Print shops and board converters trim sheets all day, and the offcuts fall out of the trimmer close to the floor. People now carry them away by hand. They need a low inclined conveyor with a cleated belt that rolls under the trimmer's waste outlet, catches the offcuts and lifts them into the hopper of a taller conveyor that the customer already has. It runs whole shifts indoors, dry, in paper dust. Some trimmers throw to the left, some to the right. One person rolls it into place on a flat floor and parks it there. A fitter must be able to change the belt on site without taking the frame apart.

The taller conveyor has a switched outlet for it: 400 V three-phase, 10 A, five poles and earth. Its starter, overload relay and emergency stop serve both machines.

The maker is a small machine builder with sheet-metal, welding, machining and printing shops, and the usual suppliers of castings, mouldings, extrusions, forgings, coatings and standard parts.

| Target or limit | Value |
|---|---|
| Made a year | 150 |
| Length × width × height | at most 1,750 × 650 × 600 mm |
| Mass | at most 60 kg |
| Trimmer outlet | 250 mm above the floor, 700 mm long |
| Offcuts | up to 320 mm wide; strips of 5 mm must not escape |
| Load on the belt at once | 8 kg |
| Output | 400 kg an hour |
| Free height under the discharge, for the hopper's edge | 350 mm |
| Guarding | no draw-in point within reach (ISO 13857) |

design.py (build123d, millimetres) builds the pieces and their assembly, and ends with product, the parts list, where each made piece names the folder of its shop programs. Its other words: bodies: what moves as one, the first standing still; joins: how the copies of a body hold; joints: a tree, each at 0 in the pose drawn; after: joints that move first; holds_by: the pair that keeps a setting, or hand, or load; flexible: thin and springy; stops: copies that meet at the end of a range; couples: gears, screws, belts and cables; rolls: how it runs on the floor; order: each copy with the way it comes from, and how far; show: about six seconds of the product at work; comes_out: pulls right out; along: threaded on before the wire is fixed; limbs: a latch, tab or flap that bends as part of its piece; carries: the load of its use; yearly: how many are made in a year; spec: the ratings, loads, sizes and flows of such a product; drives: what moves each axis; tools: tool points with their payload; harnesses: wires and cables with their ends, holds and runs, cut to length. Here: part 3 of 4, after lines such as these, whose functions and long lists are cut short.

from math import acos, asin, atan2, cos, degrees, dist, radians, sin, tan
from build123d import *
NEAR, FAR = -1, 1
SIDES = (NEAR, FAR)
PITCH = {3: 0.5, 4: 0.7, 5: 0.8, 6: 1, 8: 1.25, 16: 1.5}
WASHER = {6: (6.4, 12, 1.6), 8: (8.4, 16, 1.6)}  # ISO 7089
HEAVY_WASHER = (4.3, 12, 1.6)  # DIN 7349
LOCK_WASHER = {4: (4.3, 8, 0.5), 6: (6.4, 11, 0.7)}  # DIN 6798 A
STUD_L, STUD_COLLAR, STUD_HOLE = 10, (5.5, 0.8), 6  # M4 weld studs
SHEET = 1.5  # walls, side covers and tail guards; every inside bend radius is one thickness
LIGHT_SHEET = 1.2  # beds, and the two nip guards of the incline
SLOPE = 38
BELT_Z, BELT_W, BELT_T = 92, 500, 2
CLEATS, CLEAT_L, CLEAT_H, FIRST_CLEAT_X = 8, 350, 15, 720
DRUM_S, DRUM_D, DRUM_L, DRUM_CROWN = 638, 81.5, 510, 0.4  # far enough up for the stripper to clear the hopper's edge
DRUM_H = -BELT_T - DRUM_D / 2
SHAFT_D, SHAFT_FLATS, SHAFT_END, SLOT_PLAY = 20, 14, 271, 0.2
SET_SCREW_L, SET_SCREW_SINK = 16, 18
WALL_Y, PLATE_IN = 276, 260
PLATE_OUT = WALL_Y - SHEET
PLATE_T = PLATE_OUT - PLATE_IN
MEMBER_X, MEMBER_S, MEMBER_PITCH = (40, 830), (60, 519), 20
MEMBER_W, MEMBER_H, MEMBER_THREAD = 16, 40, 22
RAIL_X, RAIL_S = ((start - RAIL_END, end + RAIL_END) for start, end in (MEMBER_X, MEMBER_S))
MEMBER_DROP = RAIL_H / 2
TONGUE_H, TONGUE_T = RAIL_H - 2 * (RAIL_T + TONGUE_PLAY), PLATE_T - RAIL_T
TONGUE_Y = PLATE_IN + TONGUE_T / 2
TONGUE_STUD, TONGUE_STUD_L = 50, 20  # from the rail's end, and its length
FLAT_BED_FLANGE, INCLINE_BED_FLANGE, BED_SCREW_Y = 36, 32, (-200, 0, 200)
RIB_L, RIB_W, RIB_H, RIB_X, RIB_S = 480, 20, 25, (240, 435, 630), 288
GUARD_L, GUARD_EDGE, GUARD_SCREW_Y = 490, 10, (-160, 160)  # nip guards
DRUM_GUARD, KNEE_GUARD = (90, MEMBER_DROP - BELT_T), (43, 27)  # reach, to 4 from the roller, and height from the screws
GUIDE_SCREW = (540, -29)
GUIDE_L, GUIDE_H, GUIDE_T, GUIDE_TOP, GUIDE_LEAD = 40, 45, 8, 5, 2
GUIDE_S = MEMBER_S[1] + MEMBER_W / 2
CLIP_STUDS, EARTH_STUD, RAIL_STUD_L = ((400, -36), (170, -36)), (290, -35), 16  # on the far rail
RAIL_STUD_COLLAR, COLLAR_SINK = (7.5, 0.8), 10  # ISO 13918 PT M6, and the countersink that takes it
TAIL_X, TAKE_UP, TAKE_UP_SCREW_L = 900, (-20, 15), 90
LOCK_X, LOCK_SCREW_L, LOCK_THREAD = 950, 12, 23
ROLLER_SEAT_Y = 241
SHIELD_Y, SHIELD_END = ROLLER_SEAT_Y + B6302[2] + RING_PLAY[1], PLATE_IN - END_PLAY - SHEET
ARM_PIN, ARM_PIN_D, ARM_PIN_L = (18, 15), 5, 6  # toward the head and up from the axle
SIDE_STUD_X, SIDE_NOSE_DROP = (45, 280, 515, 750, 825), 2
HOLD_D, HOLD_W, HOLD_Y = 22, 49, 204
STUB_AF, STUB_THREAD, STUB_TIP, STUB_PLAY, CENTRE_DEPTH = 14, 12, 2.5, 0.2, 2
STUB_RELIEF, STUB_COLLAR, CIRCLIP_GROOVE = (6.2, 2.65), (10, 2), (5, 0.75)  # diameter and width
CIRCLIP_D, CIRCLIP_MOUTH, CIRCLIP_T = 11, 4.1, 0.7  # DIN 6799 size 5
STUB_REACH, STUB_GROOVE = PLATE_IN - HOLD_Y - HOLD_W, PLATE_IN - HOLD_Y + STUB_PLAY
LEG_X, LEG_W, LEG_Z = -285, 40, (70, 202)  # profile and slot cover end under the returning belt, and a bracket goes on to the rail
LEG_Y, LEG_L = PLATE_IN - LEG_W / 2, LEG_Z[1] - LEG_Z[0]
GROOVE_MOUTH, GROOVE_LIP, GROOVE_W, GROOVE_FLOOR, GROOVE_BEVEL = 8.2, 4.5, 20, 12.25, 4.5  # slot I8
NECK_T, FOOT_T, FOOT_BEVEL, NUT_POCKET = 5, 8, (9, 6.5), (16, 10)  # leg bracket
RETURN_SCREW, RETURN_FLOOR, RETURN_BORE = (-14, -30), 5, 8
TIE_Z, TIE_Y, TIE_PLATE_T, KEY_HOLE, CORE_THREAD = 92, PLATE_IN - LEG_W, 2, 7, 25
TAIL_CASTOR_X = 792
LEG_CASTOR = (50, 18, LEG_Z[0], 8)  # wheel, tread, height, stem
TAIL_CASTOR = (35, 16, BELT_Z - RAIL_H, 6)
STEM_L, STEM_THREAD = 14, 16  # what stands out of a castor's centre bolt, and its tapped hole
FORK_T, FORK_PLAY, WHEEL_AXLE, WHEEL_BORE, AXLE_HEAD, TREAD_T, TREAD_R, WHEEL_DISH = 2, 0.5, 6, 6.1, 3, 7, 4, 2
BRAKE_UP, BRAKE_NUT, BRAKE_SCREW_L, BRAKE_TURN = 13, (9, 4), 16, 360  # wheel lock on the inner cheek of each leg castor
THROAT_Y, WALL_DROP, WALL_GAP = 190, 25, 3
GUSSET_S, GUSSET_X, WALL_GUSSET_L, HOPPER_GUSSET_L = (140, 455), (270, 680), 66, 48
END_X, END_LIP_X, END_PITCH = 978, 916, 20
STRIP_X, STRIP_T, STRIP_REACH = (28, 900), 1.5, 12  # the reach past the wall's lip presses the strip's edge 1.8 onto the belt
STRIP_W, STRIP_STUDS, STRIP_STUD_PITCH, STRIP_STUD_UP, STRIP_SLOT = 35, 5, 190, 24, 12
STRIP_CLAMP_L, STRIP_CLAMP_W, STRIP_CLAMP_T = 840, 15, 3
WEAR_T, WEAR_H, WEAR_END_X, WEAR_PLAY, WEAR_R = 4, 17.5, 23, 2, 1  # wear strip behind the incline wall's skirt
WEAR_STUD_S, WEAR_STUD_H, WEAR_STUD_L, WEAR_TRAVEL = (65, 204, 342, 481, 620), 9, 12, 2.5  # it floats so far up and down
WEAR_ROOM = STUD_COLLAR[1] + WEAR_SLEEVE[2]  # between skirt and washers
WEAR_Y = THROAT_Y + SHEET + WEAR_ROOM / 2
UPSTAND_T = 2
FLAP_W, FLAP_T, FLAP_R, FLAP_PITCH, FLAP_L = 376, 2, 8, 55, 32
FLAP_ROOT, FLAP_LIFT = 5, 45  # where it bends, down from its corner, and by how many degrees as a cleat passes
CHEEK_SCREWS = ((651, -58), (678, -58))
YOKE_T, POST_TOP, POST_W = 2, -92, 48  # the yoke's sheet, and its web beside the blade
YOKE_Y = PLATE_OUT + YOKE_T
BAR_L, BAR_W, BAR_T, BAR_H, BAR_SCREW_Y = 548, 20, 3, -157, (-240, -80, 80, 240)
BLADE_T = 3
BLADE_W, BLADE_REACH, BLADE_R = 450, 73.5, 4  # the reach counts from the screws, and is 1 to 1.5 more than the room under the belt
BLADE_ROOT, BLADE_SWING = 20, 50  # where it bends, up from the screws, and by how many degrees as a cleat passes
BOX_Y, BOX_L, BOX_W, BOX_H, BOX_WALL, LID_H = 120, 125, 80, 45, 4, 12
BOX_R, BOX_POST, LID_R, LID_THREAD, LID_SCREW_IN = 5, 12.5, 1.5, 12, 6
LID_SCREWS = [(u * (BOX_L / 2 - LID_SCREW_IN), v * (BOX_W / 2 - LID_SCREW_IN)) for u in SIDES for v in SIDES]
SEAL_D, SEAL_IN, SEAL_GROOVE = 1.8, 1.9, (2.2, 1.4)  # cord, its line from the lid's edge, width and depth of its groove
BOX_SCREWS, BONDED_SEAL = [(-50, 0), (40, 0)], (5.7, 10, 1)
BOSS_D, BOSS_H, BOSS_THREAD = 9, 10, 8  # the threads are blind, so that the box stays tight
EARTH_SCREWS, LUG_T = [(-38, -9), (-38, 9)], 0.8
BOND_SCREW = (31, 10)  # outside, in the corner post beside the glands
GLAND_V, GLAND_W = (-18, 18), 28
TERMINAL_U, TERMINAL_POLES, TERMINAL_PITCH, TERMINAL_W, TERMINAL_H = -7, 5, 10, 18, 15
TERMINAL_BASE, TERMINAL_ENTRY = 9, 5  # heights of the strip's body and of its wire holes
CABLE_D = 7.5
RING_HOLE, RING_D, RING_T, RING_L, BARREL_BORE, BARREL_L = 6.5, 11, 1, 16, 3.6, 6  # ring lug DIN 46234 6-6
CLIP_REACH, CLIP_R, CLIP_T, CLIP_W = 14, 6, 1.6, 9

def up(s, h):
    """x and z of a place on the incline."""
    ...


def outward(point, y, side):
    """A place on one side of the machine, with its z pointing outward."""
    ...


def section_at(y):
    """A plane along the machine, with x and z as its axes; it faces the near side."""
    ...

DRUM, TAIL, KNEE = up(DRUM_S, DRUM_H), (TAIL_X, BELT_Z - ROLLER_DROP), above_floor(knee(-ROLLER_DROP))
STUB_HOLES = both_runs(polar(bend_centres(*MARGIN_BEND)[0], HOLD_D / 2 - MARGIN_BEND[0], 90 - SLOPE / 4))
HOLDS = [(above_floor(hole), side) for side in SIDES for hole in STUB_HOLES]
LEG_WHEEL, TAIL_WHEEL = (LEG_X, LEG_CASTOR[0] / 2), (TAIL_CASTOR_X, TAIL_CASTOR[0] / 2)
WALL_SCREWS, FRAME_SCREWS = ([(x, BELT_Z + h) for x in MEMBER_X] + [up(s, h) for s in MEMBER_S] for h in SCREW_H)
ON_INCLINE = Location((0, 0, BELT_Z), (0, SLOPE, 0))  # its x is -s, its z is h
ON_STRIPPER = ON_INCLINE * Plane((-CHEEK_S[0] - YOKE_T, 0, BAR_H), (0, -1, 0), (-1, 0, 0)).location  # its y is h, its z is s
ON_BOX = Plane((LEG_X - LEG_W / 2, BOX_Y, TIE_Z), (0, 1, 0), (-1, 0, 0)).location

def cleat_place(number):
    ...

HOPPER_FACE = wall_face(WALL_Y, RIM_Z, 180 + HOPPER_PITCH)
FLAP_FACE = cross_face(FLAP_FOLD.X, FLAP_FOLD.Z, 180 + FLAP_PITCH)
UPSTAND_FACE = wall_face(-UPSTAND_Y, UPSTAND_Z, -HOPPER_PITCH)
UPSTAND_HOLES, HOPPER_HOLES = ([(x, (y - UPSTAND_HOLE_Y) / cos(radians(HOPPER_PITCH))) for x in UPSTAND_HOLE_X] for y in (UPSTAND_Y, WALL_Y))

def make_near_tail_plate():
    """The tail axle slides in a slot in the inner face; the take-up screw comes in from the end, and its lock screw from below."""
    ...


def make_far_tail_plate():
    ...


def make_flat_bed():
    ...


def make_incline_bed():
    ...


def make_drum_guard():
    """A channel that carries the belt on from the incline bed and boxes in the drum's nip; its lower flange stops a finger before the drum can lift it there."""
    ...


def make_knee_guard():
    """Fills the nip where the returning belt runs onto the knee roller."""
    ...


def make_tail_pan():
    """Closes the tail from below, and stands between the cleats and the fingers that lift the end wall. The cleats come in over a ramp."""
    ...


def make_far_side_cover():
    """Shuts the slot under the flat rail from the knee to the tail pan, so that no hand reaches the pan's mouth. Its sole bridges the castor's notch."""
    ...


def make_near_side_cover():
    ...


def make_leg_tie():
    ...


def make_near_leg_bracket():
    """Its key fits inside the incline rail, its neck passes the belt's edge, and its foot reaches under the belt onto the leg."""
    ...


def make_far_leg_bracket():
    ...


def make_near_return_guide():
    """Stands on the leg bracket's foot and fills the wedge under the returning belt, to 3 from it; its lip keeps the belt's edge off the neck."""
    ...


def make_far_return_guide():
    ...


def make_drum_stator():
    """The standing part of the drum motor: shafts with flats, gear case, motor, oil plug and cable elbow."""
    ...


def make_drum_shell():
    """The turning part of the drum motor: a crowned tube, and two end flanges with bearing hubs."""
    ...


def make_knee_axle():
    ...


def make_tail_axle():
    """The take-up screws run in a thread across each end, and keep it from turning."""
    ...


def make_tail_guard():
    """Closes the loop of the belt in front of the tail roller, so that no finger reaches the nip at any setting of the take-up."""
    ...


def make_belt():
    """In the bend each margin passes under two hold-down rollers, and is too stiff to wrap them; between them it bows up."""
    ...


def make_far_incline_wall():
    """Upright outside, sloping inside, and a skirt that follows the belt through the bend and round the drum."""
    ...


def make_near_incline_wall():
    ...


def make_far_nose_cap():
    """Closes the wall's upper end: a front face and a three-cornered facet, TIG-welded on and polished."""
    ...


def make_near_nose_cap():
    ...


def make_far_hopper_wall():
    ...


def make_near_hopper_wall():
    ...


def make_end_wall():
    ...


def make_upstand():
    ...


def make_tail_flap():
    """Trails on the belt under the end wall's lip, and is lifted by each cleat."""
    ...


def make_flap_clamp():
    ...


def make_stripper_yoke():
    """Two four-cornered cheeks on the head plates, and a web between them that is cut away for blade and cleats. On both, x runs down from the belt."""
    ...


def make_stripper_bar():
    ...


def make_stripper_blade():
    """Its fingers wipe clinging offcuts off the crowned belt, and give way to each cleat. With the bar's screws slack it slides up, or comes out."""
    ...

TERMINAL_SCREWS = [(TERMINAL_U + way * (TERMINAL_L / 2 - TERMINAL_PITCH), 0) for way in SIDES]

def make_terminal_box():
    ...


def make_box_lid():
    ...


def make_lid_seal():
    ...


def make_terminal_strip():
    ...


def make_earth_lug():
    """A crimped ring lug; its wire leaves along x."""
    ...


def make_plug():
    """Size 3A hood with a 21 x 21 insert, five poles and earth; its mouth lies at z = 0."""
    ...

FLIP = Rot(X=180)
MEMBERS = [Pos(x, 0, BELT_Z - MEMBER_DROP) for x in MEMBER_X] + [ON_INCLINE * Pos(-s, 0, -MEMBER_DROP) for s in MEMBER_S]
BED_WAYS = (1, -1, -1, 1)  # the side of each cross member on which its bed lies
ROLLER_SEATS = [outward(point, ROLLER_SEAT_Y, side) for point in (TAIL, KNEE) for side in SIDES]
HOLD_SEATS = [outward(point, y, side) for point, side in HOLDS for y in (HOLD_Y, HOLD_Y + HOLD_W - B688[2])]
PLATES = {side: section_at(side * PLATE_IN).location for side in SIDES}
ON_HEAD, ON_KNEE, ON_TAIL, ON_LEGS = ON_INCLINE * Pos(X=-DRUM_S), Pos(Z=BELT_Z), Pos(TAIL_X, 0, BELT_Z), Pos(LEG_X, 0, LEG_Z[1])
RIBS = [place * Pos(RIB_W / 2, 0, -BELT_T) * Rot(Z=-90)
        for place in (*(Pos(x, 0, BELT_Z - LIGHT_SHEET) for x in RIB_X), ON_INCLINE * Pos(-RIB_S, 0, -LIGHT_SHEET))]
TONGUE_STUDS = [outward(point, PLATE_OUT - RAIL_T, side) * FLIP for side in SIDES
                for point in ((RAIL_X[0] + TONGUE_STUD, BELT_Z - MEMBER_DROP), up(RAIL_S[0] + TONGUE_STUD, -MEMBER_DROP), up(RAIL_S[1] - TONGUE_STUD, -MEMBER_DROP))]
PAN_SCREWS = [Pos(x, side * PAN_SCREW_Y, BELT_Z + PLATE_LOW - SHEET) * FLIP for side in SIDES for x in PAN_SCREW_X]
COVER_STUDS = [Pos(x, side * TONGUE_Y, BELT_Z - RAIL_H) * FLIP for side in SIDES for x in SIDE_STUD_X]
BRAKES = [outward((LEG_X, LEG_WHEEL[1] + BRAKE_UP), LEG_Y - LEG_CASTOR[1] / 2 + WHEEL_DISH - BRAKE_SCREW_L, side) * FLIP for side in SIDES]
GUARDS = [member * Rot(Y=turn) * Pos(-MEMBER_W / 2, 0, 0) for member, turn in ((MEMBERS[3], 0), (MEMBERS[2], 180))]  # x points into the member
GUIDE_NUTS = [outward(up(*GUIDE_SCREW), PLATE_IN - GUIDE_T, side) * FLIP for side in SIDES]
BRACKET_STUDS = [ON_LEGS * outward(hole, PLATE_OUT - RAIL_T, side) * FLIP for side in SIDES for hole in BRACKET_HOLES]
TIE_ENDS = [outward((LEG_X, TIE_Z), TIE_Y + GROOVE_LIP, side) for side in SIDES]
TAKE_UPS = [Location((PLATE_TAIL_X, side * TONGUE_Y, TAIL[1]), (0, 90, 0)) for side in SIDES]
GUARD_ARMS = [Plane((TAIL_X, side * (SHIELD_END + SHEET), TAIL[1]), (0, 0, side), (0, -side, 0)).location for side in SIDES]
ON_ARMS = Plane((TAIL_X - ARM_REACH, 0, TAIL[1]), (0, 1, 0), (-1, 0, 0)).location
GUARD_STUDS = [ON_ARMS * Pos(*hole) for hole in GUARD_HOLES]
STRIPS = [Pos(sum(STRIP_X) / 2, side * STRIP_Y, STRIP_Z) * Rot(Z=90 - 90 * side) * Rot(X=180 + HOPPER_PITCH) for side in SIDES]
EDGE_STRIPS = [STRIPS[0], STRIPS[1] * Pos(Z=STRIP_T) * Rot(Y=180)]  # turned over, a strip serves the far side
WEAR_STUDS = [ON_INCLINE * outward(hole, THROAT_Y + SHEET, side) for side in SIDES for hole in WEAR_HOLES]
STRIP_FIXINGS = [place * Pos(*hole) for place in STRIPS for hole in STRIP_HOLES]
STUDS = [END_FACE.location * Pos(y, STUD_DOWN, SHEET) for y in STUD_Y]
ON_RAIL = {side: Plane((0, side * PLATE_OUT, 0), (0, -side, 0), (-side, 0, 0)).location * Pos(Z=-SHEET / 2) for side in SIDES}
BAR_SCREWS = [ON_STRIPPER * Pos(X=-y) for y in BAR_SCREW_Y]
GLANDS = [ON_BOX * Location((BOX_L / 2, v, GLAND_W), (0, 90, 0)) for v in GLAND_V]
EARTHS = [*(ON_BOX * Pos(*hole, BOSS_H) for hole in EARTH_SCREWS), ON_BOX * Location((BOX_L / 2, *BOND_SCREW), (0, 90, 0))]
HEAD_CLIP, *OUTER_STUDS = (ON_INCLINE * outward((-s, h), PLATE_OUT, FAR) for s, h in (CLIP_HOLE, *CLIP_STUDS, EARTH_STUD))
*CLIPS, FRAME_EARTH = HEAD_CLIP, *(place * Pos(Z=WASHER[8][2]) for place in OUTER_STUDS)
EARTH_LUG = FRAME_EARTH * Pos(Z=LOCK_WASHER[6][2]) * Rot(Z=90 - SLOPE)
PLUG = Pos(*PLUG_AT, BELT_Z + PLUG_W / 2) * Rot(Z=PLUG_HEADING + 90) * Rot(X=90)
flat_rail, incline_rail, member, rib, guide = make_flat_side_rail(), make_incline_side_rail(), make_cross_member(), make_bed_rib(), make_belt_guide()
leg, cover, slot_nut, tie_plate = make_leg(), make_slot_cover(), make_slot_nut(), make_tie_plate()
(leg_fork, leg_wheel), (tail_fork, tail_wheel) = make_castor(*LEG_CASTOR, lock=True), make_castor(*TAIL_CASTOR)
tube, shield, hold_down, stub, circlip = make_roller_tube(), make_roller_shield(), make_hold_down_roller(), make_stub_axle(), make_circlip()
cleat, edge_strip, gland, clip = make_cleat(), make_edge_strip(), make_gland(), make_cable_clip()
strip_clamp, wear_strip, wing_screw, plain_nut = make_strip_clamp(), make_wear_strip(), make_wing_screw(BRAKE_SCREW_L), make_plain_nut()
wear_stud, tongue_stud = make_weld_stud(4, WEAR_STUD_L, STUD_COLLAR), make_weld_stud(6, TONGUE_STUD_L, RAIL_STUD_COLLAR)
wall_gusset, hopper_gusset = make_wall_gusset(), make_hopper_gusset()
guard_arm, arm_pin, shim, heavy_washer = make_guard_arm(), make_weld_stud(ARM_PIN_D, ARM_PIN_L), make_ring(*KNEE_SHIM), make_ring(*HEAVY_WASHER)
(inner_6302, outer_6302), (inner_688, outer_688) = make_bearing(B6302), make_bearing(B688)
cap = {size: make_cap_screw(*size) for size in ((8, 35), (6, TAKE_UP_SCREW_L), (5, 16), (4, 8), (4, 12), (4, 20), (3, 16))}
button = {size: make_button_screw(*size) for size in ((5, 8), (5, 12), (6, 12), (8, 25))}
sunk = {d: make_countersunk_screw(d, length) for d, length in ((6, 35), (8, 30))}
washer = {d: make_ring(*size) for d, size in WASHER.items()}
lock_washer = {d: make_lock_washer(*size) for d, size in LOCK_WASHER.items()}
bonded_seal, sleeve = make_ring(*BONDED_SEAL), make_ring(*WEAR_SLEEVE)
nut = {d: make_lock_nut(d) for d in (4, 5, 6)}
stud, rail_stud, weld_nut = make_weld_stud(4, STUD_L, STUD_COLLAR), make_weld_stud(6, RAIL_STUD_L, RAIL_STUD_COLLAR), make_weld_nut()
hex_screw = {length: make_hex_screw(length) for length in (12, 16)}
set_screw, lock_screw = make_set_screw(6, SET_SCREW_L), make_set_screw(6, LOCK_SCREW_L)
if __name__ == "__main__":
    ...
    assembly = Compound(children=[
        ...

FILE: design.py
        ON_TAIL * PLATES[NEAR] * make_near_tail_plate(),  # Near tail plate-1
        ON_TAIL * PLATES[FAR] * make_far_tail_plate(),  # Far tail plate-1
        *[outward((sum(RAIL_X) / 2, BELT_Z - MEMBER_DROP), PLATE_OUT, side) * flat_rail for side in SIDES],  # Flat side rail
        *[ON_INCLINE * outward((-sum(RAIL_S) / 2, -MEMBER_DROP), PLATE_OUT, side) * incline_rail for side in SIDES],  # Incline side rail
        *[place * tongue_stud for place in TONGUE_STUDS],  # Tongue stud
        *[place * Pos(Z=TONGUE_T) * lock_washer[6] for place in TONGUE_STUDS],  # Tongue washer
        *[place * Pos(Z=TONGUE_T + LOCK_WASHER[6][2]) * plain_nut for place in TONGUE_STUDS],  # Tongue nut
        *[place * member for place in MEMBERS],  # Cross member
        *[outward(point, PLATE_OUT, side) * washer[8] for side in SIDES for point in FRAME_SCREWS],  # Frame washer
        *[outward(point, WALL_Y, side) * washer[8] for side in SIDES for point in WALL_SCREWS],  # Frame washer
        *[outward(point, PLATE_OUT + WASHER[8][2], side) * cap[8, 35] for side in SIDES for point in FRAME_SCREWS],  # Frame screw
        *[outward(point, WALL_Y + WASHER[8][2], side) * cap[8, 35] for side in SIDES for point in WALL_SCREWS],  # Frame screw
        Pos(sum(MEMBER_X) / 2, 0, BELT_Z - BELT_T) * make_flat_bed(),  # Flat bed-1
        ON_INCLINE * Pos(-sum(MEMBER_S) / 2, 0, -BELT_T) * make_incline_bed(),  # Incline bed-1
        *[place * rib for place in RIBS],  # Bed rib

        *[place * Location((way * (MEMBER_W / 2 + LIGHT_SHEET), y, 0), (0, 90 * way, 0)) * button[5, 12]
          for place, way in zip(MEMBERS, BED_WAYS) for y in BED_SCREW_Y],  # Bed screw
        GUARDS[0] * Pos(Z=DRUM_GUARD[1]) * Rot(Z=-90) * make_drum_guard(),  # Drum guard-1
        GUARDS[1] * Pos(Z=KNEE_GUARD[1]) * Rot(Z=-90) * make_knee_guard(),  # Knee guard-1
        *[place * Location((-LIGHT_SHEET, y, 0), (0, -90, 0)) * button[5, 12] for place in GUARDS for y in GUARD_SCREW_Y],  # Guard screw
        *[ON_INCLINE * Pos(-GUIDE_S, side * (PLATE_IN - GUIDE_T / 2), GUIDE_TOP) * guide for side in SIDES],  # Belt guide
        *[outward(up(*GUIDE_SCREW), PLATE_OUT, side) * sunk[6] for side in SIDES],  # Guide screw
        *[place * washer[6] for place in GUIDE_NUTS],  # Guide washer
        *[place * Pos(Z=WASHER[6][2]) * nut[6] for place in GUIDE_NUTS],  # Guide nut

        ON_LEGS * PLATES[NEAR] * make_near_leg_bracket(),  # Near leg bracket-1
        ON_LEGS * PLATES[FAR] * make_far_leg_bracket(),  # Far leg bracket-1
        *[place * rail_stud for place in BRACKET_STUDS + OUTER_STUDS],  # Rail stud
        *[place * washer[8] for place in OUTER_STUDS],  # Collar washer
        *[place * Pos(Z=TONGUE_T + NECK_T - NUT_POCKET[1]) * nut[6] for place in BRACKET_STUDS],  # Bracket nut
        *[Pos(LEG_X, side * LEG_Y, LEG_Z[0]) * leg for side in SIDES],  # Leg
        *[ON_LEGS * Pos(0, side * LEG_Y, FOOT_T) * sunk[8] for side in SIDES],  # Leg screw
        ON_LEGS * Pos(Z=FOOT_T) * PLATES[NEAR] * make_near_return_guide(),  # Near return guide-1
        ON_LEGS * Pos(Z=FOOT_T) * PLATES[FAR] * make_far_return_guide(),  # Far return guide-1
        *[ON_LEGS * Pos(RETURN_SCREW[0], side * (PLATE_IN + RETURN_SCREW[1]), FOOT_T + RETURN_FLOOR) * cap[4, 12] for side in SIDES],  # Return guide screw
        *[Location((LEG_X, side * PLATE_IN, LEG_Z[0]), (0, 0, 90 - 90 * side)) * cover for side in SIDES],  # Slot cover
        outward((LEG_X, TIE_Z), -TIE_Y, FAR) * make_leg_tie(),  # Leg tie-1
        *[place * tie_plate for place in TIE_ENDS],  # Tie plate
        *[place * Pos(Z=TIE_PLATE_T) * button[8, 25] for place in TIE_ENDS],  # Tie screw
        *[Pos(LEG_X, side * LEG_Y, LEG_WHEEL[1]) * Rot(Z=90 - 90 * side) * leg_fork for side in SIDES],  # Leg castor fork
        *[outward(LEG_WHEEL, LEG_Y, side) * leg_wheel for side in SIDES],  # Leg castor wheel
        *[place * wing_screw for place in BRAKES],  # Brake screw
        *[Pos(TAIL_CASTOR_X, side * TONGUE_Y, TAIL_WHEEL[1]) * tail_fork for side in SIDES],  # Tail castor fork
        *[outward(TAIL_WHEEL, TONGUE_Y, side) * tail_wheel for side in SIDES],  # Tail castor wheel

        ON_HEAD * outward((0, DRUM_H), 0, FAR) * make_drum_stator(),  # Drum motor stator-1
        outward(DRUM, 0, FAR) * make_drum_shell(),  # Drum motor shell-1
        *[ON_HEAD * Pos(0, side * TONGUE_Y, DRUM_H + SHAFT_FLATS / 2 + SET_SCREW_L) * set_screw for side in SIDES],  # Drum set screw
        *[outward(point, 0, FAR) * tube for point in (TAIL, KNEE)],  # Roller tube
        outward(TAIL, 0, FAR) * make_tail_axle(),  # Tail axle-1
        outward(KNEE, 0, FAR) * make_knee_axle(),  # Knee axle-1
        *[place * inner_6302 for place in ROLLER_SEATS],  # Roller bearing inner
        *[place * outer_6302 for place in ROLLER_SEATS],  # Roller bearing outer
        *[place * Pos(Z=SHIELD_Y - ROLLER_SEAT_Y) * shield for place in ROLLER_SEATS],  # Roller shield
        *[outward(KNEE, SHIELD_END, side) * shim for side in SIDES],  # Knee shim
        *[place * guard_arm for place in GUARD_ARMS],  # Guard arm
        *[outward((TAIL_X - ARM_PIN[0], TAIL[1] + ARM_PIN[1]), SHIELD_END + SHEET, side) * arm_pin for side in SIDES],  # Arm pin
        *[place * stud for place in GUARD_STUDS],  # Guard stud
        ON_ARMS * Pos(Z=SHEET) * make_tail_guard(),  # Tail guard-1
        *[place * Pos(Z=SHEET) * heavy_washer for place in GUARD_STUDS],  # Guard washer
        *[place * Pos(Z=SHEET + HEAVY_WASHER[2]) * nut[4] for place in GUARD_STUDS],  # Guard nut
        *[place * washer[6] for place in TAKE_UPS],  # Take-up washer
        *[place * Pos(Z=WASHER[6][2]) * cap[6, TAKE_UP_SCREW_L] for place in TAKE_UPS],  # Take-up screw
        *[Pos(LOCK_X, side * TONGUE_Y, TAIL[1] - 6 / 2 - LOCK_SCREW_L) * FLIP * lock_screw for side in SIDES],  # Lock screw
        Location() * make_tail_pan(),  # Tail pan-1
        *[place * cap[4, 8] for place in PAN_SCREWS],  # Pan screw
        Location() * make_near_side_cover(),  # Near side cover-1
        Location() * make_far_side_cover(),  # Far side cover-1
        *[place * stud for place in COVER_STUDS],  # Cover stud
        *[place * Pos(Z=SHEET) * heavy_washer for place in COVER_STUDS],  # Cover washer
        *[place * Pos(Z=SHEET + HEAVY_WASHER[2]) * nut[4] for place in COVER_STUDS],  # Cover nut
        *[outward(point, PLATE_IN, side) * FLIP * stub for point, side in HOLDS],  # Stub axle
        *[outward(point, HOLD_Y + HOLD_W / 2, side) * hold_down for point, side in HOLDS],  # Hold-down roller
        *[place * inner_688 for place in HOLD_SEATS],  # Hold-down bearing inner
        *[place * outer_688 for place in HOLD_SEATS],  # Hold-down bearing outer
        *[outward(point, PLATE_IN - STUB_GROOVE - CIRCLIP_T, side) * Rot(Z=90 * side) * circlip for point, side in HOLDS],  # Circlip
        Location() * make_belt(),  # Belt-1
        *[cleat_place(number) * cleat for number in range(CLEATS)],  # Cleat

        Location() * make_near_hopper_wall(),  # Near hopper wall-1
        Location() * make_far_hopper_wall(),  # Far hopper wall-1
        Location() * make_end_wall(),  # End wall-1
        *[Pos(x, 0, BELT_Z) * ON_RAIL[side] * hopper_gusset for side in SIDES for x in GUSSET_X],  # Hopper gusset
        *[place * edge_strip for place in EDGE_STRIPS],  # Edge strip
        *[place * stud for place in STRIP_FIXINGS + STUDS],  # Weld stud
        *[place * Pos(Z=STRIP_T) * strip_clamp for place in STRIPS],  # Strip clamp
        *[place * Pos(Z=STRIP_T + STRIP_CLAMP_T) * nut[4] for place in STRIP_FIXINGS],  # Strip nut
        Location() * make_tail_flap(),  # Tail flap-1
        STUDS[1] * Pos(Z=FLAP_T) * make_flap_clamp(),  # Flap clamp-1
        *[place * Pos(Z=FLAP_T + SHEET) * nut[4] for place in STUDS],  # Flap nut
        Location() * make_upstand(),  # Upstand-1
        *[UPSTAND_FACE.location * Pos(*hole, UPSTAND_T) * button[5, 8] for hole in UPSTAND_HOLES],  # Upstand screw
        *[UPSTAND_FACE.location * Pos(*hole, -SHEET) * FLIP * weld_nut for hole in UPSTAND_HOLES],  # Weld nut
        *[HOPPER_FACE.location * Pos(*hole, SHEET) * weld_nut for hole in HOPPER_HOLES],  # Weld nut

        ON_INCLINE * make_near_incline_wall(),  # Near incline wall-1
        ON_INCLINE * make_far_incline_wall(),  # Far incline wall-1
        ON_INCLINE * make_near_nose_cap(),  # Near nose cap-1
        ON_INCLINE * make_far_nose_cap(),  # Far nose cap-1
        *[ON_INCLINE * Pos(X=-s) * ON_RAIL[side] * wall_gusset for side in SIDES for s in GUSSET_S],  # Wall gusset
        *[ON_INCLINE * section_at(side * WEAR_Y + WEAR_T / 2).location * wear_strip for side in SIDES],  # Wear strip
        *[place * wear_stud for place in WEAR_STUDS],  # Wear strip stud
        *[place * Pos(Z=STUD_COLLAR[1]) * sleeve for place in WEAR_STUDS],  # Wear strip sleeve
        *[place * Pos(Z=WEAR_ROOM) * heavy_washer for place in WEAR_STUDS],  # Wear strip washer
        *[place * Pos(Z=WEAR_ROOM + HEAVY_WASHER[2]) * nut[4] for place in WEAR_STUDS],  # Wear strip nut

        ON_INCLINE * make_stripper_yoke(),  # Stripper yoke-1
        *[outward(up(*screw), YOKE_Y, side) * hex_screw[12] for side in SIDES for screw in CHEEK_SCREWS],  # Cheek screw
        ON_STRIPPER * make_stripper_blade(),  # Stripper blade-1
        ON_STRIPPER * Pos(Z=BLADE_T) * make_stripper_bar(),  # Stripper bar-1
        *[place * Pos(Z=BLADE_T + BAR_T) * hex_screw[16] for place in BAR_SCREWS],  # Stripper screw
        *[place * Pos(Z=-YOKE_T) * FLIP * nut[5] for place in BAR_SCREWS],  # Stripper nut

        ON_BOX * make_terminal_box(),  # Terminal box-1
        ON_BOX * Pos(Z=BOX_H + LID_H) * FLIP * make_box_lid(),  # Box lid-1
        ON_BOX * Pos(Z=BOX_H + SEAL_GROOVE[1] / 2) * make_lid_seal(),  # Lid seal-1
        *[ON_BOX * Pos(*hole, BOX_H + LID_H) * cap[4, 20] for hole in LID_SCREWS],  # Lid screw
        *[ON_BOX * Pos(*hole, -GROOVE_LIP) * slot_nut for hole in BOX_SCREWS],  # Slot nut
        *[ON_BOX * Pos(*hole, BOX_WALL) * bonded_seal for hole in BOX_SCREWS],  # Box washer
        *[ON_BOX * Pos(*hole, BOX_WALL + BONDED_SEAL[2]) * cap[5, 16] for hole in BOX_SCREWS],  # Box screw
        *[place * lock_washer[4] for place in EARTHS],  # Earth washer
        *[place * Pos(Z=LOCK_WASHER[4][2] + LUG_T) * cap[4, 8] for place in EARTHS],  # Earth screw
        FRAME_EARTH * lock_washer[6],  # Earth stud washer-1
        EARTH_LUG * make_earth_lug(),  # Earth lug-1
        EARTH_LUG * Pos(Z=RING_T) * washer[6],  # Lug washer-1
        EARTH_LUG * Pos(Z=RING_T + WASHER[6][2]) * nut[6],  # Earth nut-1
        ON_BOX * Pos(TERMINAL_U, 0, BOSS_H) * make_terminal_strip(),  # Terminal strip-1
        *[ON_BOX * Pos(*hole, BOSS_H + TERMINAL_BASE) * cap[3, 16] for hole in TERMINAL_SCREWS],  # Terminal screw
        *[place * gland for place in GLANDS],  # Gland
        *[place * clip for place in CLIPS],  # Cable clip
        CLIPS[0] * Pos(Z=CLIP_T) * button[6, 12],  # Clip screw-1
        *[place * Pos(Z=CLIP_T) * nut[6] for place in CLIPS[1:]],  # Clip nut
        PLUG * make_plug(),  # Plug-1
    ])


# ---------------------------------------------------------------- product

def copies(name, *numbers):
    return [f"{name}-{n}" for n in numbers]


def first(name, count):
    return copies(name, *range(1, count + 1))


def spot(place, *point):
    return list((place * Pos(*point)).position)


def way(place, *direction):
    return list((place * Pos(*direction)).position - place.position)


def put(names, direction, travel):
    return {"put": [names] if isinstance(names, str) else names, "from": list(direction), "travel": travel}


def put_by(name, *moves):
    """A step of several straight moves, from the piece's place outward."""
    return {"put": [name], "path": [[travel * part for part in direction] for direction, travel in moves]}


def group(name, base, *steps):
    return {"group": name, "steps": [{"put": [base] if isinstance(base, str) else base}, *steps]}


def wheel_joint(name, point, y=0, on="frame"):
    return {"name": name, "type": "hinge", "on": on, "moves": name, "at": [point[0], y, point[1]], "axis": [0, -1, 0]}


def thread(d, start, end, male=False):
    return {"male": male, "d": d, "pitch": PITCH[d], "from": list(start), "to": list(end)}


def stem_thread(wheel_d, tread, height, stem):
    return [thread(stem, (0, 0, height - wheel_d / 2), (0, 0, height - wheel_d / 2 + STEM_L), male=True)]


def bearing(kind, n):
    return [f"{kind} bearing inner-{n}", f"{kind} bearing outer-{n}"]


def hold_down_group(n, side):
    return group(f"hold-down {n}", f"Hold-down roller-{n}",
                 put(bearing("Hold-down", 2 * n - 1), (0, -side, 0), 12), put(bearing("Hold-down", 2 * n), (0, side, 0), 12))


def roller_group(name, n, axle, *steps):
    return group(name, f"Roller tube-{n}", put(bearing("Roller", 2 * n), TO_FAR, 20),
                 put(axle, TO_NEAR, 560), put(bearing("Roller", 2 * n - 1), TO_NEAR, 40),
                 put(f"Roller shield-{2 * n - 1}", TO_NEAR, 30), put(f"Roller shield-{2 * n}", TO_FAR, 30), *steps)


def side_group(name, n, side):
    """One side of the frame: three plates fastened in two rails, with hold-down rollers, belt guides, leg and tail castor."""
    hand, tongues, pair, out, inward = name.lower(), range(3 * n - 2, 3 * n + 1), (2 * n - 1, 2 * n), (0, side, 0), (0, -side, 0)
    return [
        *(hold_down_group(k, side) for k in pair),
        group(f"{hand} head", f"{name} head plate-1", put(f"Belt guide-{n}", inward, 15), put(f"Guide screw-{n}", out, 40),
              put(f"Guide washer-{n}", inward, 20), put(f"Guide nut-{n}", inward, 20)),
        group(f"{hand} leg", f"Leg-{n}", put(f"{name} leg bracket-1", UP, 10), put(f"Leg screw-{n}", UP, 40),
              put(f"{name} return guide-1", inward, 45), put(f"Return guide screw-{n}", UP, 40)),
        group(f"{hand} flat rail", f"Flat side rail-{n}", put(f"Tongue stud-{tongues[0]}", inward, 20),
              put(first("Cover stud", n * len(SIDE_STUD_X))[-len(SIDE_STUD_X):], DOWN, 15)),
        group(f"{hand} incline rail", f"Incline side rail-{n}", put(copies("Rail stud", *pair) + copies("Tongue stud", *tongues[1:]), inward, 20),
              *([put(copies("Rail stud", 5, 6, 7), out, 10)] if side == FAR else []),
              put(f"@{hand} leg", inward, 25), put(copies("Bracket nut", *pair), inward, 20)),
        group(f"{hand} side", f"{name} knee plate-1",
              put(copies("Stub axle", *pair), inward, 15), *(put(f"@hold-down {k}", inward, 55) for k in pair), put(copies("Circlip", *pair), UP, 15),
              put(f"@{hand} flat rail", out, 30), put(f"{name} tail plate-1", inward, 20),
              put(f"@{hand} incline rail", out, 30), put(f"@{hand} head", inward, 30),
              put(copies("Tongue washer", *tongues), inward, 15), put(copies("Tongue nut", *tongues), inward, 15),
              put([f"Tail castor fork-{n}", f"Tail castor wheel-{n}"], DOWN, 20)),
    ]


def under_strip(n, name):
    """The step that puts the studs or nuts of edge strip n."""
    return put(first(name, n * STRIP_STUDS)[-STRIP_STUDS:], way(STRIPS[n - 1], 0, 0, 1), 15)


def wall_group(name, n, side):
    """An incline wall is welded up, and then takes its wear strip."""
    out, count = (0, side, 0), len(WEAR_STUD_S)
    studs, *fixings = (put(first(f"Wear strip {part}", n * count)[-count:], out, 15) for part in ("stud", "sleeve", "washer", "nut"))
    return group(f"{name.lower()} wall", f"{name} incline wall-1", studs,
                 put(copies("Wall gusset", 2 * n - 1, 2 * n), UNDER_INCLINE, 130), put(f"{name} nose cap-1", UPHILL, 100),
                 put_by(f"Wear strip-{n}", (out, WEAR_STUD_L + 0.5), (UNDER_INCLINE, 80)), *fixings)


def ring(on, place, d, out):
    """A ring terminal on its serrated washer."""
    return {"on": on, "by": f"ring M{d}", "at": spot(place, 0, 0, LOCK_WASHER[d][2]), "out": out, "row": way(place, 0, 0, 1)}


def in_box(u, v, w):
    return spot(ON_BOX, u, v, w)


def cable_tie(place, d):
    """A cable tie that holds a cable of that diameter on the outside of the far leg."""
    return {"tie": "Leg-2", "at": [LEG_X + place[0], PLATE_IN + d / 2 + 0.5, place[1]], "along": UP}


def harness(name, n, outer_end, clips, tie, runs):
    """A six-core cable from outside through gland n to its side of the terminal strip, with its earth core on a screw of its own."""
    v, hand, poles = GLAND_V[n - 1], SIDES[n - 1], list(enumerate(POLES, 1))
    return {
        "name": name, "after": "Plug-1",
        "ends": {
            "outer": outer_end,
            "jacket": {"by": "strip", "at": in_box(BOX_L / 2 - 14, v, GLAND_W), "along": TO_NEAR},
            "terminals": {"on": "Terminal strip-1", "by": "ferrule", "at": in_box(TERMINAL_U, hand * TERMINAL_W / 2, BOSS_H + TERMINAL_ENTRY),
                          "out": way(ON_BOX, 0, hand, 0), "row": TO_FAR, "pitch": TERMINAL_PITCH},
            "earth": ring(f"Earth screw-{n}", EARTHS[n - 1], 4, way(ON_BOX, 0, hand, 0)),
        },
        "holds": {"gland": {"by": f"Gland-{n}", "at": spot(GLANDS[n - 1], 0, 0, 12), "along": TO_NEAR},
                  **{f"clip {k}": {"by": f"Cable clip-{k}", "at": spot(CLIPS[k - 1], 0, CLIP_REACH, CLIP_R), "along": UPHILL} for k in clips},
                  "tie": cable_tie(tie, CABLE_D)},
        "runs": [*runs, ["gland", 26, "jacket"], ["jacket", 75, in_box(10, hand * 28, 24), "terminals"],
                 ["jacket", 120, in_box(0, hand * 14, 36), in_box(-38, hand * 27, 24), "earth"]],
        "cables": [{"kind": "6x0.75 light grey PVC cable", "d": CABLE_D, "from": "outer", "to": "jacket",
                    "cores": [*([net, str(k), str(k), colour, amps] for k, (net, colour, amps) in poles), ["PE", "6", "6", "green-yellow", 0]]}],
        "wires": [*([net, f"jacket.{k}", f"terminals.{k}", f"0.75 mm2 {colour} 600 V", amps] for k, (net, colour, amps) in poles),
                  ["PE", "jacket.6", "earth.1", "0.75 mm2 green-yellow"]],
    }


POLES = (("L1", "brown", 0.25), ("L2", "black", 0.25), ("L3", "grey", 0.25), ("T1", "red", 0.1), ("T2", "white", 0.1))  # net, core, amps
UP, DOWN, TO_NEAR, TO_FAR = (0, 0, 1), (0, 0, -1), (0, NEAR, 0), (0, FAR, 0)
TO_HEAD, TO_TAIL = (-1, 0, 0), (1, 0, 0)
UPHILL, DOWNHILL = way(ON_INCLINE, -1, 0, 0), way(ON_INCLINE, 1, 0, 0)
OFF_INCLINE, UNDER_INCLINE = way(ON_INCLINE, 0, 0, 1), way(ON_INCLINE, 0, 0, -1)
OUT_OF_BEND = way(Rot(Y=SLOPE / 2), 0, 0, 1)
BELT_PULL = 400  # newtons in each run, as the take-up sets it
BELT_DRAG = 130 + 10 + 15  # newtons to draw the belt: with the whole load on the incline, under hold-down rollers and wear strips, under the edge strips
DRUM_TORQUE = 7  # rated newton metres
BEND_PULL = round(2 * BELT_PULL * sin(radians(SLOPE / 2)))
OFF_BOX = way(ON_BOX, 0, 0, 1)
FLAP_HINGE = spot(FLAP_FACE.location, 0, FLAP_ROOT, FLAP_T / 2)
STAINLESS, ALUMINIUM = ("stainless steel 304", "stainless steel"), ("aluminium 6063-T6", "aluminium")
MACHINED, PLATED = ("aluminium 6061-T6", "aluminium"), ("free-cutting steel 11SMnPb30", "zinc steel")
FOLDED = ("aluminium 5052-H32", "aluminium")
MADE = {
    "Near head plate": MACHINED, "Far head plate": MACHINED, "Near knee plate": MACHINED, "Far knee plate": MACHINED,
    "Near tail plate": MACHINED, "Far tail plate": MACHINED, "Flat side rail": STAINLESS, "Incline side rail": STAINLESS,
    "Cross member": ALUMINIUM, "Flat bed": STAINLESS, "Incline bed": STAINLESS, "Bed rib": STAINLESS, "Belt guide": ("acetal (POM)", "white plastic"),
    "Near leg bracket": MACHINED, "Far leg bracket": MACHINED, "Leg": ALUMINIUM, "Leg tie": ALUMINIUM,
    "Roller tube": MACHINED, "Tail axle": PLATED, "Knee axle": PLATED, "Roller shield": ("acetal (POM)", "black plastic"),
    "Stub axle": PLATED, "Hold-down roller": ("acetal (POM)", "white plastic"),
    "Cleat": ("PVC", "#0f4a66 plastic"),  # soft PVC of 60 Shore A, like the belt's cover
    "Near hopper wall": STAINLESS, "Far hopper wall": STAINLESS, "End wall": STAINLESS, "Edge strip": ("rubber PU", "black rubber"),
    "Strip clamp": ALUMINIUM, "Wear strip": ("UHMW-PE", "black plastic"),
    "Tail flap": ("rubber PU", "#2b221c rubber"), "Flap clamp": STAINLESS, "Upstand": STAINLESS,
    "Near incline wall": STAINLESS, "Far incline wall": STAINLESS, "Near nose cap": STAINLESS, "Far nose cap": STAINLESS,
    "Wall gusset": STAINLESS, "Hopper gusset": STAINLESS, "Drum guard": STAINLESS, "Knee guard": STAINLESS,
    "Tail guard": STAINLESS, "Guard arm": STAINLESS, "Tail pan": FOLDED, "Near side cover": FOLDED, "Far side cover": FOLDED,
    "Near return guide": ("PA12", "white plastic"), "Far return guide": ("PA12", "white plastic"),
    "Stripper yoke": STAINLESS, "Stripper bar": STAINLESS, "Stripper blade": ("rubber PU", "#1d4a38 rubber"),
}
PLANNED_THREADS = {
    "Stub axle": {"threads": [thread(8, (0, 0, -STUB_RELIEF[1]), (0, 0, -STUB_THREAD), male=True)]},
    **{f"{hand} knee plate": {"threads": [thread(8, (*hole, 0), (*hole, -side * PLATE_T)) for hole in STUB_HOLES]}
       for hand, side in zip(("Near", "Far"), SIDES)},
}
DRUM_MOTOR = "drum motor 81.5 x 510, 400 V three-phase 120 W, 0.4 m/s, with gearbox, and thermal cut-out on two cores of its lead"
LEG_CASTOR_UNIT = "fixed castor 50 x 18, grey tread, with side wheel lock and centre bolt M8 x 16, 40 kg"
TAIL_CASTOR_UNIT = "fixed castor 35 x 16, black polyamide, with centre bolt M6 x 16, 30 kg"
FLOOR_WHEELS = [[f"{end.lower()} wheel {n}", f"{end} castor wheel-{n}"] for end in ("Leg", "Tail") for n in (1, 2)]
BOX_UNIT = "die-cast aluminium terminal box 125 x 80 x 57, IP65"

product = {
    "name": "Inclined cleated belt conveyor",
    "yearly": 150,
    "pieces": {
        **{name: {"folder": name.lower().replace(" ", "_").replace("-", "_"), "material": material, "finish": finish, **PLANNED_THREADS.get(name, {})}
           for name, (material, finish) in MADE.items()},
        "Drum motor stator": {"bought": DRUM_MOTOR, "material": "steel C45", "finish": "steel", "grams": 4000},
        "Drum motor shell": {"bought": DRUM_MOTOR, "material": "mild steel S235", "finish": "zinc steel", "grams": 3000},
        "Belt": {"bought": "PVC conveyor belt 500 x 2 x 3320, two plies, stiff across, for back-bending on 50, closed by a plastic spiral lace and pin",
                 "material": "PVC", "finish": "#1f6f78 plastic", "grams": 3780},
        "Leg castor fork": {"bought": LEG_CASTOR_UNIT, "material": "steel DC01", "finish": "zinc steel", "grams": 85,
                            "threads": [*stem_thread(*LEG_CASTOR), thread(5, *((0, -LEG_CASTOR[1] / 2 - FORK_PLAY - y, BRAKE_UP) for y in (0, FORK_T + BRAKE_NUT[1])))]},
        "Brake screw": {"bought": f"wing screw DIN 316 M5 x {BRAKE_SCREW_L}", "material": "mild steel S235", "finish": "zinc steel",
                        "threads": [thread(5, (0, 0, 0), (0, 0, -BRAKE_SCREW_L), male=True)]},
        "Leg castor wheel": {"bought": LEG_CASTOR_UNIT, "material": "PP", "finish": "#c9c6c0 plastic", "grams": 35},

        "Tail castor fork": {"bought": TAIL_CASTOR_UNIT, "material": "steel DC01", "finish": "blackened steel", "grams": 40, "threads": stem_thread(*TAIL_CASTOR)},
        "Tail castor wheel": {"bought": TAIL_CASTOR_UNIT, "material": "PA6", "finish": "black plastic", "grams": 15},
        "Slot cover": {"bought": f"cover strip for slot I8, {LEG_L} long", "material": "PP", "finish": "#c4c2bc plastic", "grams": 4, "flexible": True},
        "Slot nut": {"bought": "slot nut I8 M5", "material": "mild steel S235", "finish": "zinc steel", "grams": 11,
                     "threads": [thread(5, (0, 0, 1.5), (0, 0, -6))]},
        "Tie plate": {"bought": "anti-twist plate of the standard fastening for slot I8", "material": "steel DC01", "finish": "zinc steel"},
        "Lock screw": {"bought": f"set screw with brass pad M6 x {LOCK_SCREW_L}", "material": "bolt steel 23MnB4", "finish": "blackened steel",
                       "threads": [thread(6, (0, 0, 0), (0, 0, -LOCK_SCREW_L), male=True)]},
        **{name: {"bought": f"weld stud ISO 13918 PT M6x{length} A2", "material": "stainless steel 304", "finish": "stainless steel",
                  "threads": [thread(6, (0, 0, RAIL_STUD_COLLAR[1]), (0, 0, length), male=True)]}
           for name, length in (("Rail stud", RAIL_STUD_L), ("Tongue stud", TONGUE_STUD_L))},
        "Take-up screw": {"bought": f"fully threaded socket cap screw M6 x {TAKE_UP_SCREW_L}, class 8.8", "material": "bolt steel 23MnB4", "finish": "zinc steel",
                          "threads": [thread(6, (0, 0, 0), (0, 0, -TAKE_UP_SCREW_L), male=True)]},
        "Weld nut": {"bought": "square weld nut DIN 928 M5 A2", "material": "stainless steel 304", "finish": "stainless steel",
                     "threads": [thread(5, (0, 0, 0), (0, 0, 4.2))]},
        **{name: {"bought": f"weld stud ISO 13918 PT M4x{length} A2", "material": "stainless steel 304", "finish": "stainless steel", "grams": 1,
                  "threads": [thread(4, (0, 0, STUD_COLLAR[1]), (0, 0, length), male=True)]}
           for name, length in (("Weld stud", STUD_L), ("Guard stud", STUD_L), ("Cover stud", STUD_L), ("Wear strip stud", WEAR_STUD_L))},
        "Wear strip sleeve": {"bought": "spacer sleeve 4.2 x 6 x 4 A2", "material": "stainless steel 304", "finish": "stainless steel"},
        "Arm pin": {"bought": f"flangeless weld pin {ARM_PIN_D} x {ARM_PIN_L} A2", "material": "stainless steel 304", "finish": "stainless steel"},
        **{name: {"bought": "heavy washer DIN 7349 4.3 x 12 x 1.6 A2", "material": "stainless steel 304", "finish": "stainless steel"}
           for name in ("Guard washer", "Cover washer", "Wear strip washer")},
        "Knee shim": {"bought": "support ring DIN 988 S13 x 19 x 1.5", "material": "spring steel", "finish": "steel"},
        "Terminal box": {"bought": BOX_UNIT, "material": "aluminium A380", "finish": "grey paint", "grams": 300,
                         "threads": [*(thread(4, (*hole, BOX_H), (*hole, BOX_H - LID_THREAD)) for hole in LID_SCREWS),
                                     *(thread(3, (*hole, BOSS_H), (*hole, BOSS_H - BOSS_THREAD)) for hole in TERMINAL_SCREWS),
                                     *(thread(4, (*hole, BOSS_H), (*hole, BOSS_H - BOSS_THREAD)) for hole in EARTH_SCREWS),
                                     thread(4, (BOX_L / 2, *BOND_SCREW), (BOX_L / 2 - BOSS_THREAD, *BOND_SCREW)),
                                     *(thread(16, (BOX_L / 2, v, GLAND_W), (BOX_L / 2 - BOX_WALL, v, GLAND_W)) for v in GLAND_V)]},
        "Box lid": {"bought": "lid of the " + BOX_UNIT, "material": "aluminium A380", "finish": "grey paint", "grams": 135},
        "Lid seal": {"bought": f"endless cord seal {SEAL_D} of the " + BOX_UNIT, "material": "silicone", "finish": "black rubber", "grams": 1},
        "Terminal strip": {"bought": "screw terminal strip, 5 poles, 2.5 mm2, 450 V", "material": "PA6 V0", "finish": "white plastic", "grams": 20},
        **{name: {"bought": f"serrated lock washer DIN 6798 A{LOCK_WASHER[d][0]}", "material": "spring steel", "finish": "zinc steel"}
           for name, d in (("Earth washer", 4), ("Earth stud washer", 6), ("Tongue washer", 6))},
        "Box washer": {"bought": "bonded sealing washer M5, 5.7 x 10 x 1, steel with NBR lip", "material": "steel DC01", "finish": "zinc steel"},
        "Earth lug": {"bought": "crimp ring lug DIN 46234 6-6, tinned", "material": "copper", "finish": "steel", "grams": 2},
        "Cable clip": {"bought": "rubber-lined P-clip DIN 3016, 7 x 9", "material": "steel DC01", "finish": "zinc steel", "grams": 5},
        "Plug": {"bought": "industrial plug size 3A, 5 poles and earth, 400 V 10 A, with hood and gland", "material": "PC", "finish": "#dcd8cc plastic", "grams": 60},
        "Gland": {"bought": "GLAND M16", "finish": "grey plastic"},
        **{name: {"bought": size, "finish": "steel" if "BEARING" in size else "zinc steel"} for name, size in {
            "Frame screw": "ISO4762 M8x35", "Frame washer": "ISO7089 M8", "Bed screw": "ISO7380 M5x12",
            "Guide screw": "ISO10642 M6x35", "Guide washer": "ISO7089 M6", "Guide nut": "ISO7040 M6", "Bracket nut": "ISO7040 M6",
            "Leg screw": "ISO10642 M8x30", "Tie screw": "ISO7380 M8x25", "Drum set screw": "ISO4026 M6x16",
            "Roller bearing inner": "BEARING 6302", "Roller bearing outer": "BEARING 6302",
            "Hold-down bearing inner": "BEARING 688", "Hold-down bearing outer": "BEARING 688", "Circlip": "DIN6799 5",
            "Take-up washer": "ISO7089 M6", "Flap nut": "ISO10511 M4", "Strip nut": "ISO10511 M4", "Wear strip nut": "ISO10511 M4",
            "Tongue nut": "ISO4032 M6", "Pan screw": "ISO4762 M4x8", "Return guide screw": "ISO4762 M4x12", "Cover nut": "ISO10511 M4",
            "Upstand screw": "ISO7380 M5x8", "Guard screw": "ISO7380 M5x12", "Guard nut": "ISO10511 M4", "Cheek screw": "ISO4017 M5x12",
            "Stripper screw": "ISO4017 M5x16", "Stripper nut": "ISO7040 M5", "Lid screw": "ISO4762 M4x20", "Box screw": "ISO4762 M5x16",
            "Earth screw": "ISO4762 M4x8", "Lug washer": "ISO7089 M6", "Earth nut": "ISO7040 M6", "Terminal screw": "ISO4762 M3x16",
            "Collar washer": "ISO7089 M8", "Clip screw": "ISO7380 M6x12", "Clip nut": "ISO7040 M6"}.items()},
    },
    "bodies": {
        "frame": ["Far knee plate-1"],
        "drum": ["Drum motor shell-1"],
        "take-up": ["Tail axle-1", *copies("Roller bearing inner", 1, 2), *copies("Roller shield", 1, 2), "Tail guard-1",
                    *first("Guard arm", 2), *first("Arm pin", 2), *first("Guard stud", 4), *first("Guard washer", 4), *first("Guard nut", 4)],
        "near take-up screw": ["Take-up screw-1"],
        "far take-up screw": ["Take-up screw-2"],
        "tail roller": ["Roller tube-1", *copies("Roller bearing outer", 1, 2)],
        "knee roller": ["Roller tube-2", *copies("Roller bearing outer", 3, 4)],
        **{f"hold-down {n}": [f"Hold-down roller-{n}", *copies("Hold-down bearing outer", 2 * n - 1, 2 * n)] for n in range(1, 5)},
        **{f"wear strip {n}": [f"Wear strip-{n}"] for n in (1, 2)},
        **{f"brake {n}": [f"Brake screw-{n}"] for n in (1, 2)},
        **{joint: [wheel] for joint, wheel in FLOOR_WHEELS},
    },
    "joins": [
        *([f"Roller bearing outer-{n}", f"Roller tube-{(n + 1) // 2}", "press"] for n in range(1, 5)),
        *([f"Roller shield-{n}", "Tail axle-1" if n < 3 else "Knee axle-1", "press"] for n in range(1, 5)),
        *([f"Hold-down bearing outer-{n}", f"Hold-down roller-{(n + 1) // 2}", "press"] for n in range(1, 9)),
        *([name, "Belt-1", "weld"] for name in first("Cleat", CLEATS)),  # high-frequency welds
        *([f"{hand} nose cap-1", f"{hand} incline wall-1", "weld"] for hand in ("Near", "Far")),  # TIG, ground flush
        *([f"{hand} hopper wall-1", "End wall-1", "weld"] for hand in ("Near", "Far")),  # TIG
        *([f"{kind} gusset-{n}", f"{hand} {wall} wall-1", "weld"]  # TIG stitches, before polishing
          for kind, wall in (("Wall", "incline"), ("Hopper", "hopper")) for n, hand in enumerate(("Near", "Near", "Far", "Far"), 1)),
        *([f"Bed rib-{n}", f"{bed} bed-1", "weld"] for n, bed in enumerate(["Flat"] * len(RIB_X) + ["Incline"], 1)),  # spot welds, dressed flush on top
        *([f"Weld stud-{n}", f"{wall} wall-1", "weld"]  # capacitor-discharge stud welds
          for n, wall in enumerate(["Near hopper"] * STRIP_STUDS + ["Far hopper"] * STRIP_STUDS + ["End"] * len(STUDS), 1)),
        *([f"Rail stud-{n}", f"Incline side rail-{1 if n < 3 else 2}", "weld"] for n in range(1, 8)),  # capacitor-discharge stud welds
        *([f"Tongue stud-{n}", f"{rail} side rail-{(n + 2) // 3}", "weld"]  # capacitor-discharge stud welds
          for n, rail in enumerate(("Flat", "Incline", "Incline") * 2, 1)),
        *([f"Wear strip stud-{n}", f"{hand} incline wall-1", "weld"]  # capacitor-discharge stud welds, by an angle gun
          for n, hand in enumerate([hand for hand in ("Near", "Far") for _ in WEAR_STUD_S], 1)),
        *([f"Cover stud-{n}", f"Flat side rail-{rail}", "weld"]  # capacitor-discharge stud welds
          for n, rail in enumerate([rail for rail in (1, 2) for _ in SIDE_STUD_X], 1)),
        *([f"Guard stud-{n}", f"Guard arm-{(n + 1) // 2}", "weld"] for n in range(1, 5)),  # capacitor-discharge stud welds
        *([f"Arm pin-{n}", f"Guard arm-{n}", "weld"] for n in (1, 2)),  # capacitor-discharge stud welds
        *([f"Weld nut-{n}", "Near hopper wall-1" if n < 4 else "Far hopper wall-1", "weld"] for n in range(1, 7)),  # projection welds
        *([f"Slot cover-{n}", f"Leg-{n}", "clamp"] for n in (1, 2)),  # sprung into the slot
        ["Plug-1", "Belt-1", "rests"],
    ],
    "joints": [
        wheel_joint("drum", DRUM),
        {"name": "take-up", "type": "slide", "on": "frame", "moves": "take-up", "at": [TAIL_X, 0, TAIL[1]], "axis": [1, 0, 0], "range": list(TAKE_UP)},
        *({"name": f"{hand} take-up screw", "type": "hinge", "on": "frame", "moves": f"{hand} take-up screw", "at": list(place.position), "axis": [-1, 0, 0],
           "holds_by": [f"Lock screw-{n}", f"Take-up screw-{n}"]} for n, hand, place in zip((1, 2), ("near", "far"), TAKE_UPS)),
        wheel_joint("tail roller", TAIL, on="take-up"),
        wheel_joint("knee roller", KNEE),
        *(wheel_joint(f"hold-down {n}", point, side * (HOLD_Y + HOLD_W / 2)) for n, (point, side) in enumerate(HOLDS, 1)),
        *({"name": f"wear strip {n}", "type": "slide", "on": "frame", "moves": f"wear strip {n}", "axis": OFF_INCLINE, "range": [0, WEAR_TRAVEL],
           "at": spot(ON_INCLINE, -WEAR_STUD_S[2], side * WEAR_Y, WEAR_STUD_H), "holds_by": "load"} for n, side in enumerate(SIDES, 1)),  # it rides on the belt
        *({"name": f"brake {n}", "type": "screw", "on": "frame", "moves": f"brake {n}", "at": list(place.position), "axis": way(place, 0, 0, 1),
           "pitch": PITCH[5], "range": [0, 360 * BRAKE_SCREW_L / PITCH[5]], "comes_out": True} for n, place in enumerate(BRAKES, 1)),
        *({**wheel_joint(f"leg wheel {n}", LEG_WHEEL, side * LEG_Y), "holds_by": [f"Brake screw-{n}", f"Leg castor wheel-{n}"],
           "after": {f"brake {n}": BRAKE_TURN}} for n, side in enumerate(SIDES, 1)),
        *(wheel_joint(f"tail wheel {n}", TAIL_WHEEL, side * TONGUE_Y) for n, side in enumerate(SIDES, 1)),
    ],
    "stops": [*({"joint": "take-up", "at": end, "between": ["Tail axle-1", "Far tail plate-1"]} for end in TAKE_UP),
              *({"joint": f"wear strip {n}", "at": end, "between": [f"Wear strip-{n}", stop]}
                for n in (1, 2) for end, stop in ((0, "Belt-1"), (WEAR_TRAVEL, f"Wear strip sleeve-{n * len(WEAR_STUD_S)}"))),
              *({"joint": f"brake {n}", "at": 0, "between": [f"Brake screw-{n}", f"Leg castor wheel-{n}"]} for n in (1, 2))],
    "couples": [
        {"follows": "tail roller", "drive": "drum", "between": ["Roller tube-1", "Drum motor shell-1"], "belt": "Belt-1"},
        {"follows": "knee roller", "drive": "drum", "between": ["Roller tube-2", "Drum motor shell-1"], "belt": "Belt-1"},
        # The belt isn't crossed: the hold-down rollers turn the other way because they run on its carrying face
        *({"follows": f"hold-down {n}", "drive": "drum", "between": [f"Hold-down roller-{n}", "Drum motor shell-1"], "belt": "Belt-1",
           "crossed": True, "ratio": -(DRUM_D + BELT_T) / (HOLD_D + BELT_T)} for n in range(1, 5)),
        *({"follows": f"{hand} take-up screw", "drive": "take-up", "ratio": 360, "between": [f"Take-up screw-{n}", "Tail axle-1"]}
          for n, hand in enumerate(("near", "far"), 1)),
    ],
    "limbs": [
        {"name": "tail flap", "of": "Tail flap-1", "box": [[TAIL_X, -THROAT_Y, TAIL[1]], [END_X, THROAT_Y, FLAP_HINGE[2]]],
         "at": FLAP_HINGE, "axis": TO_FAR, "range": [0, FLAP_LIFT]},
        {"name": "stripper blade", "of": "Stripper blade-1", "box": [[-BAR_L / 2, BLADE_ROOT, -BLADE_T], [BAR_L / 2, 2 * BLADE_REACH, 2 * BLADE_T]],
         "at": spot(ON_STRIPPER, 0, BLADE_ROOT, BLADE_T / 2), "axis": TO_FAR, "range": [0, BLADE_SWING]},
    ],
    "rolls": {"along": [1, 0, 0], "wheels": FLOOR_WHEELS},
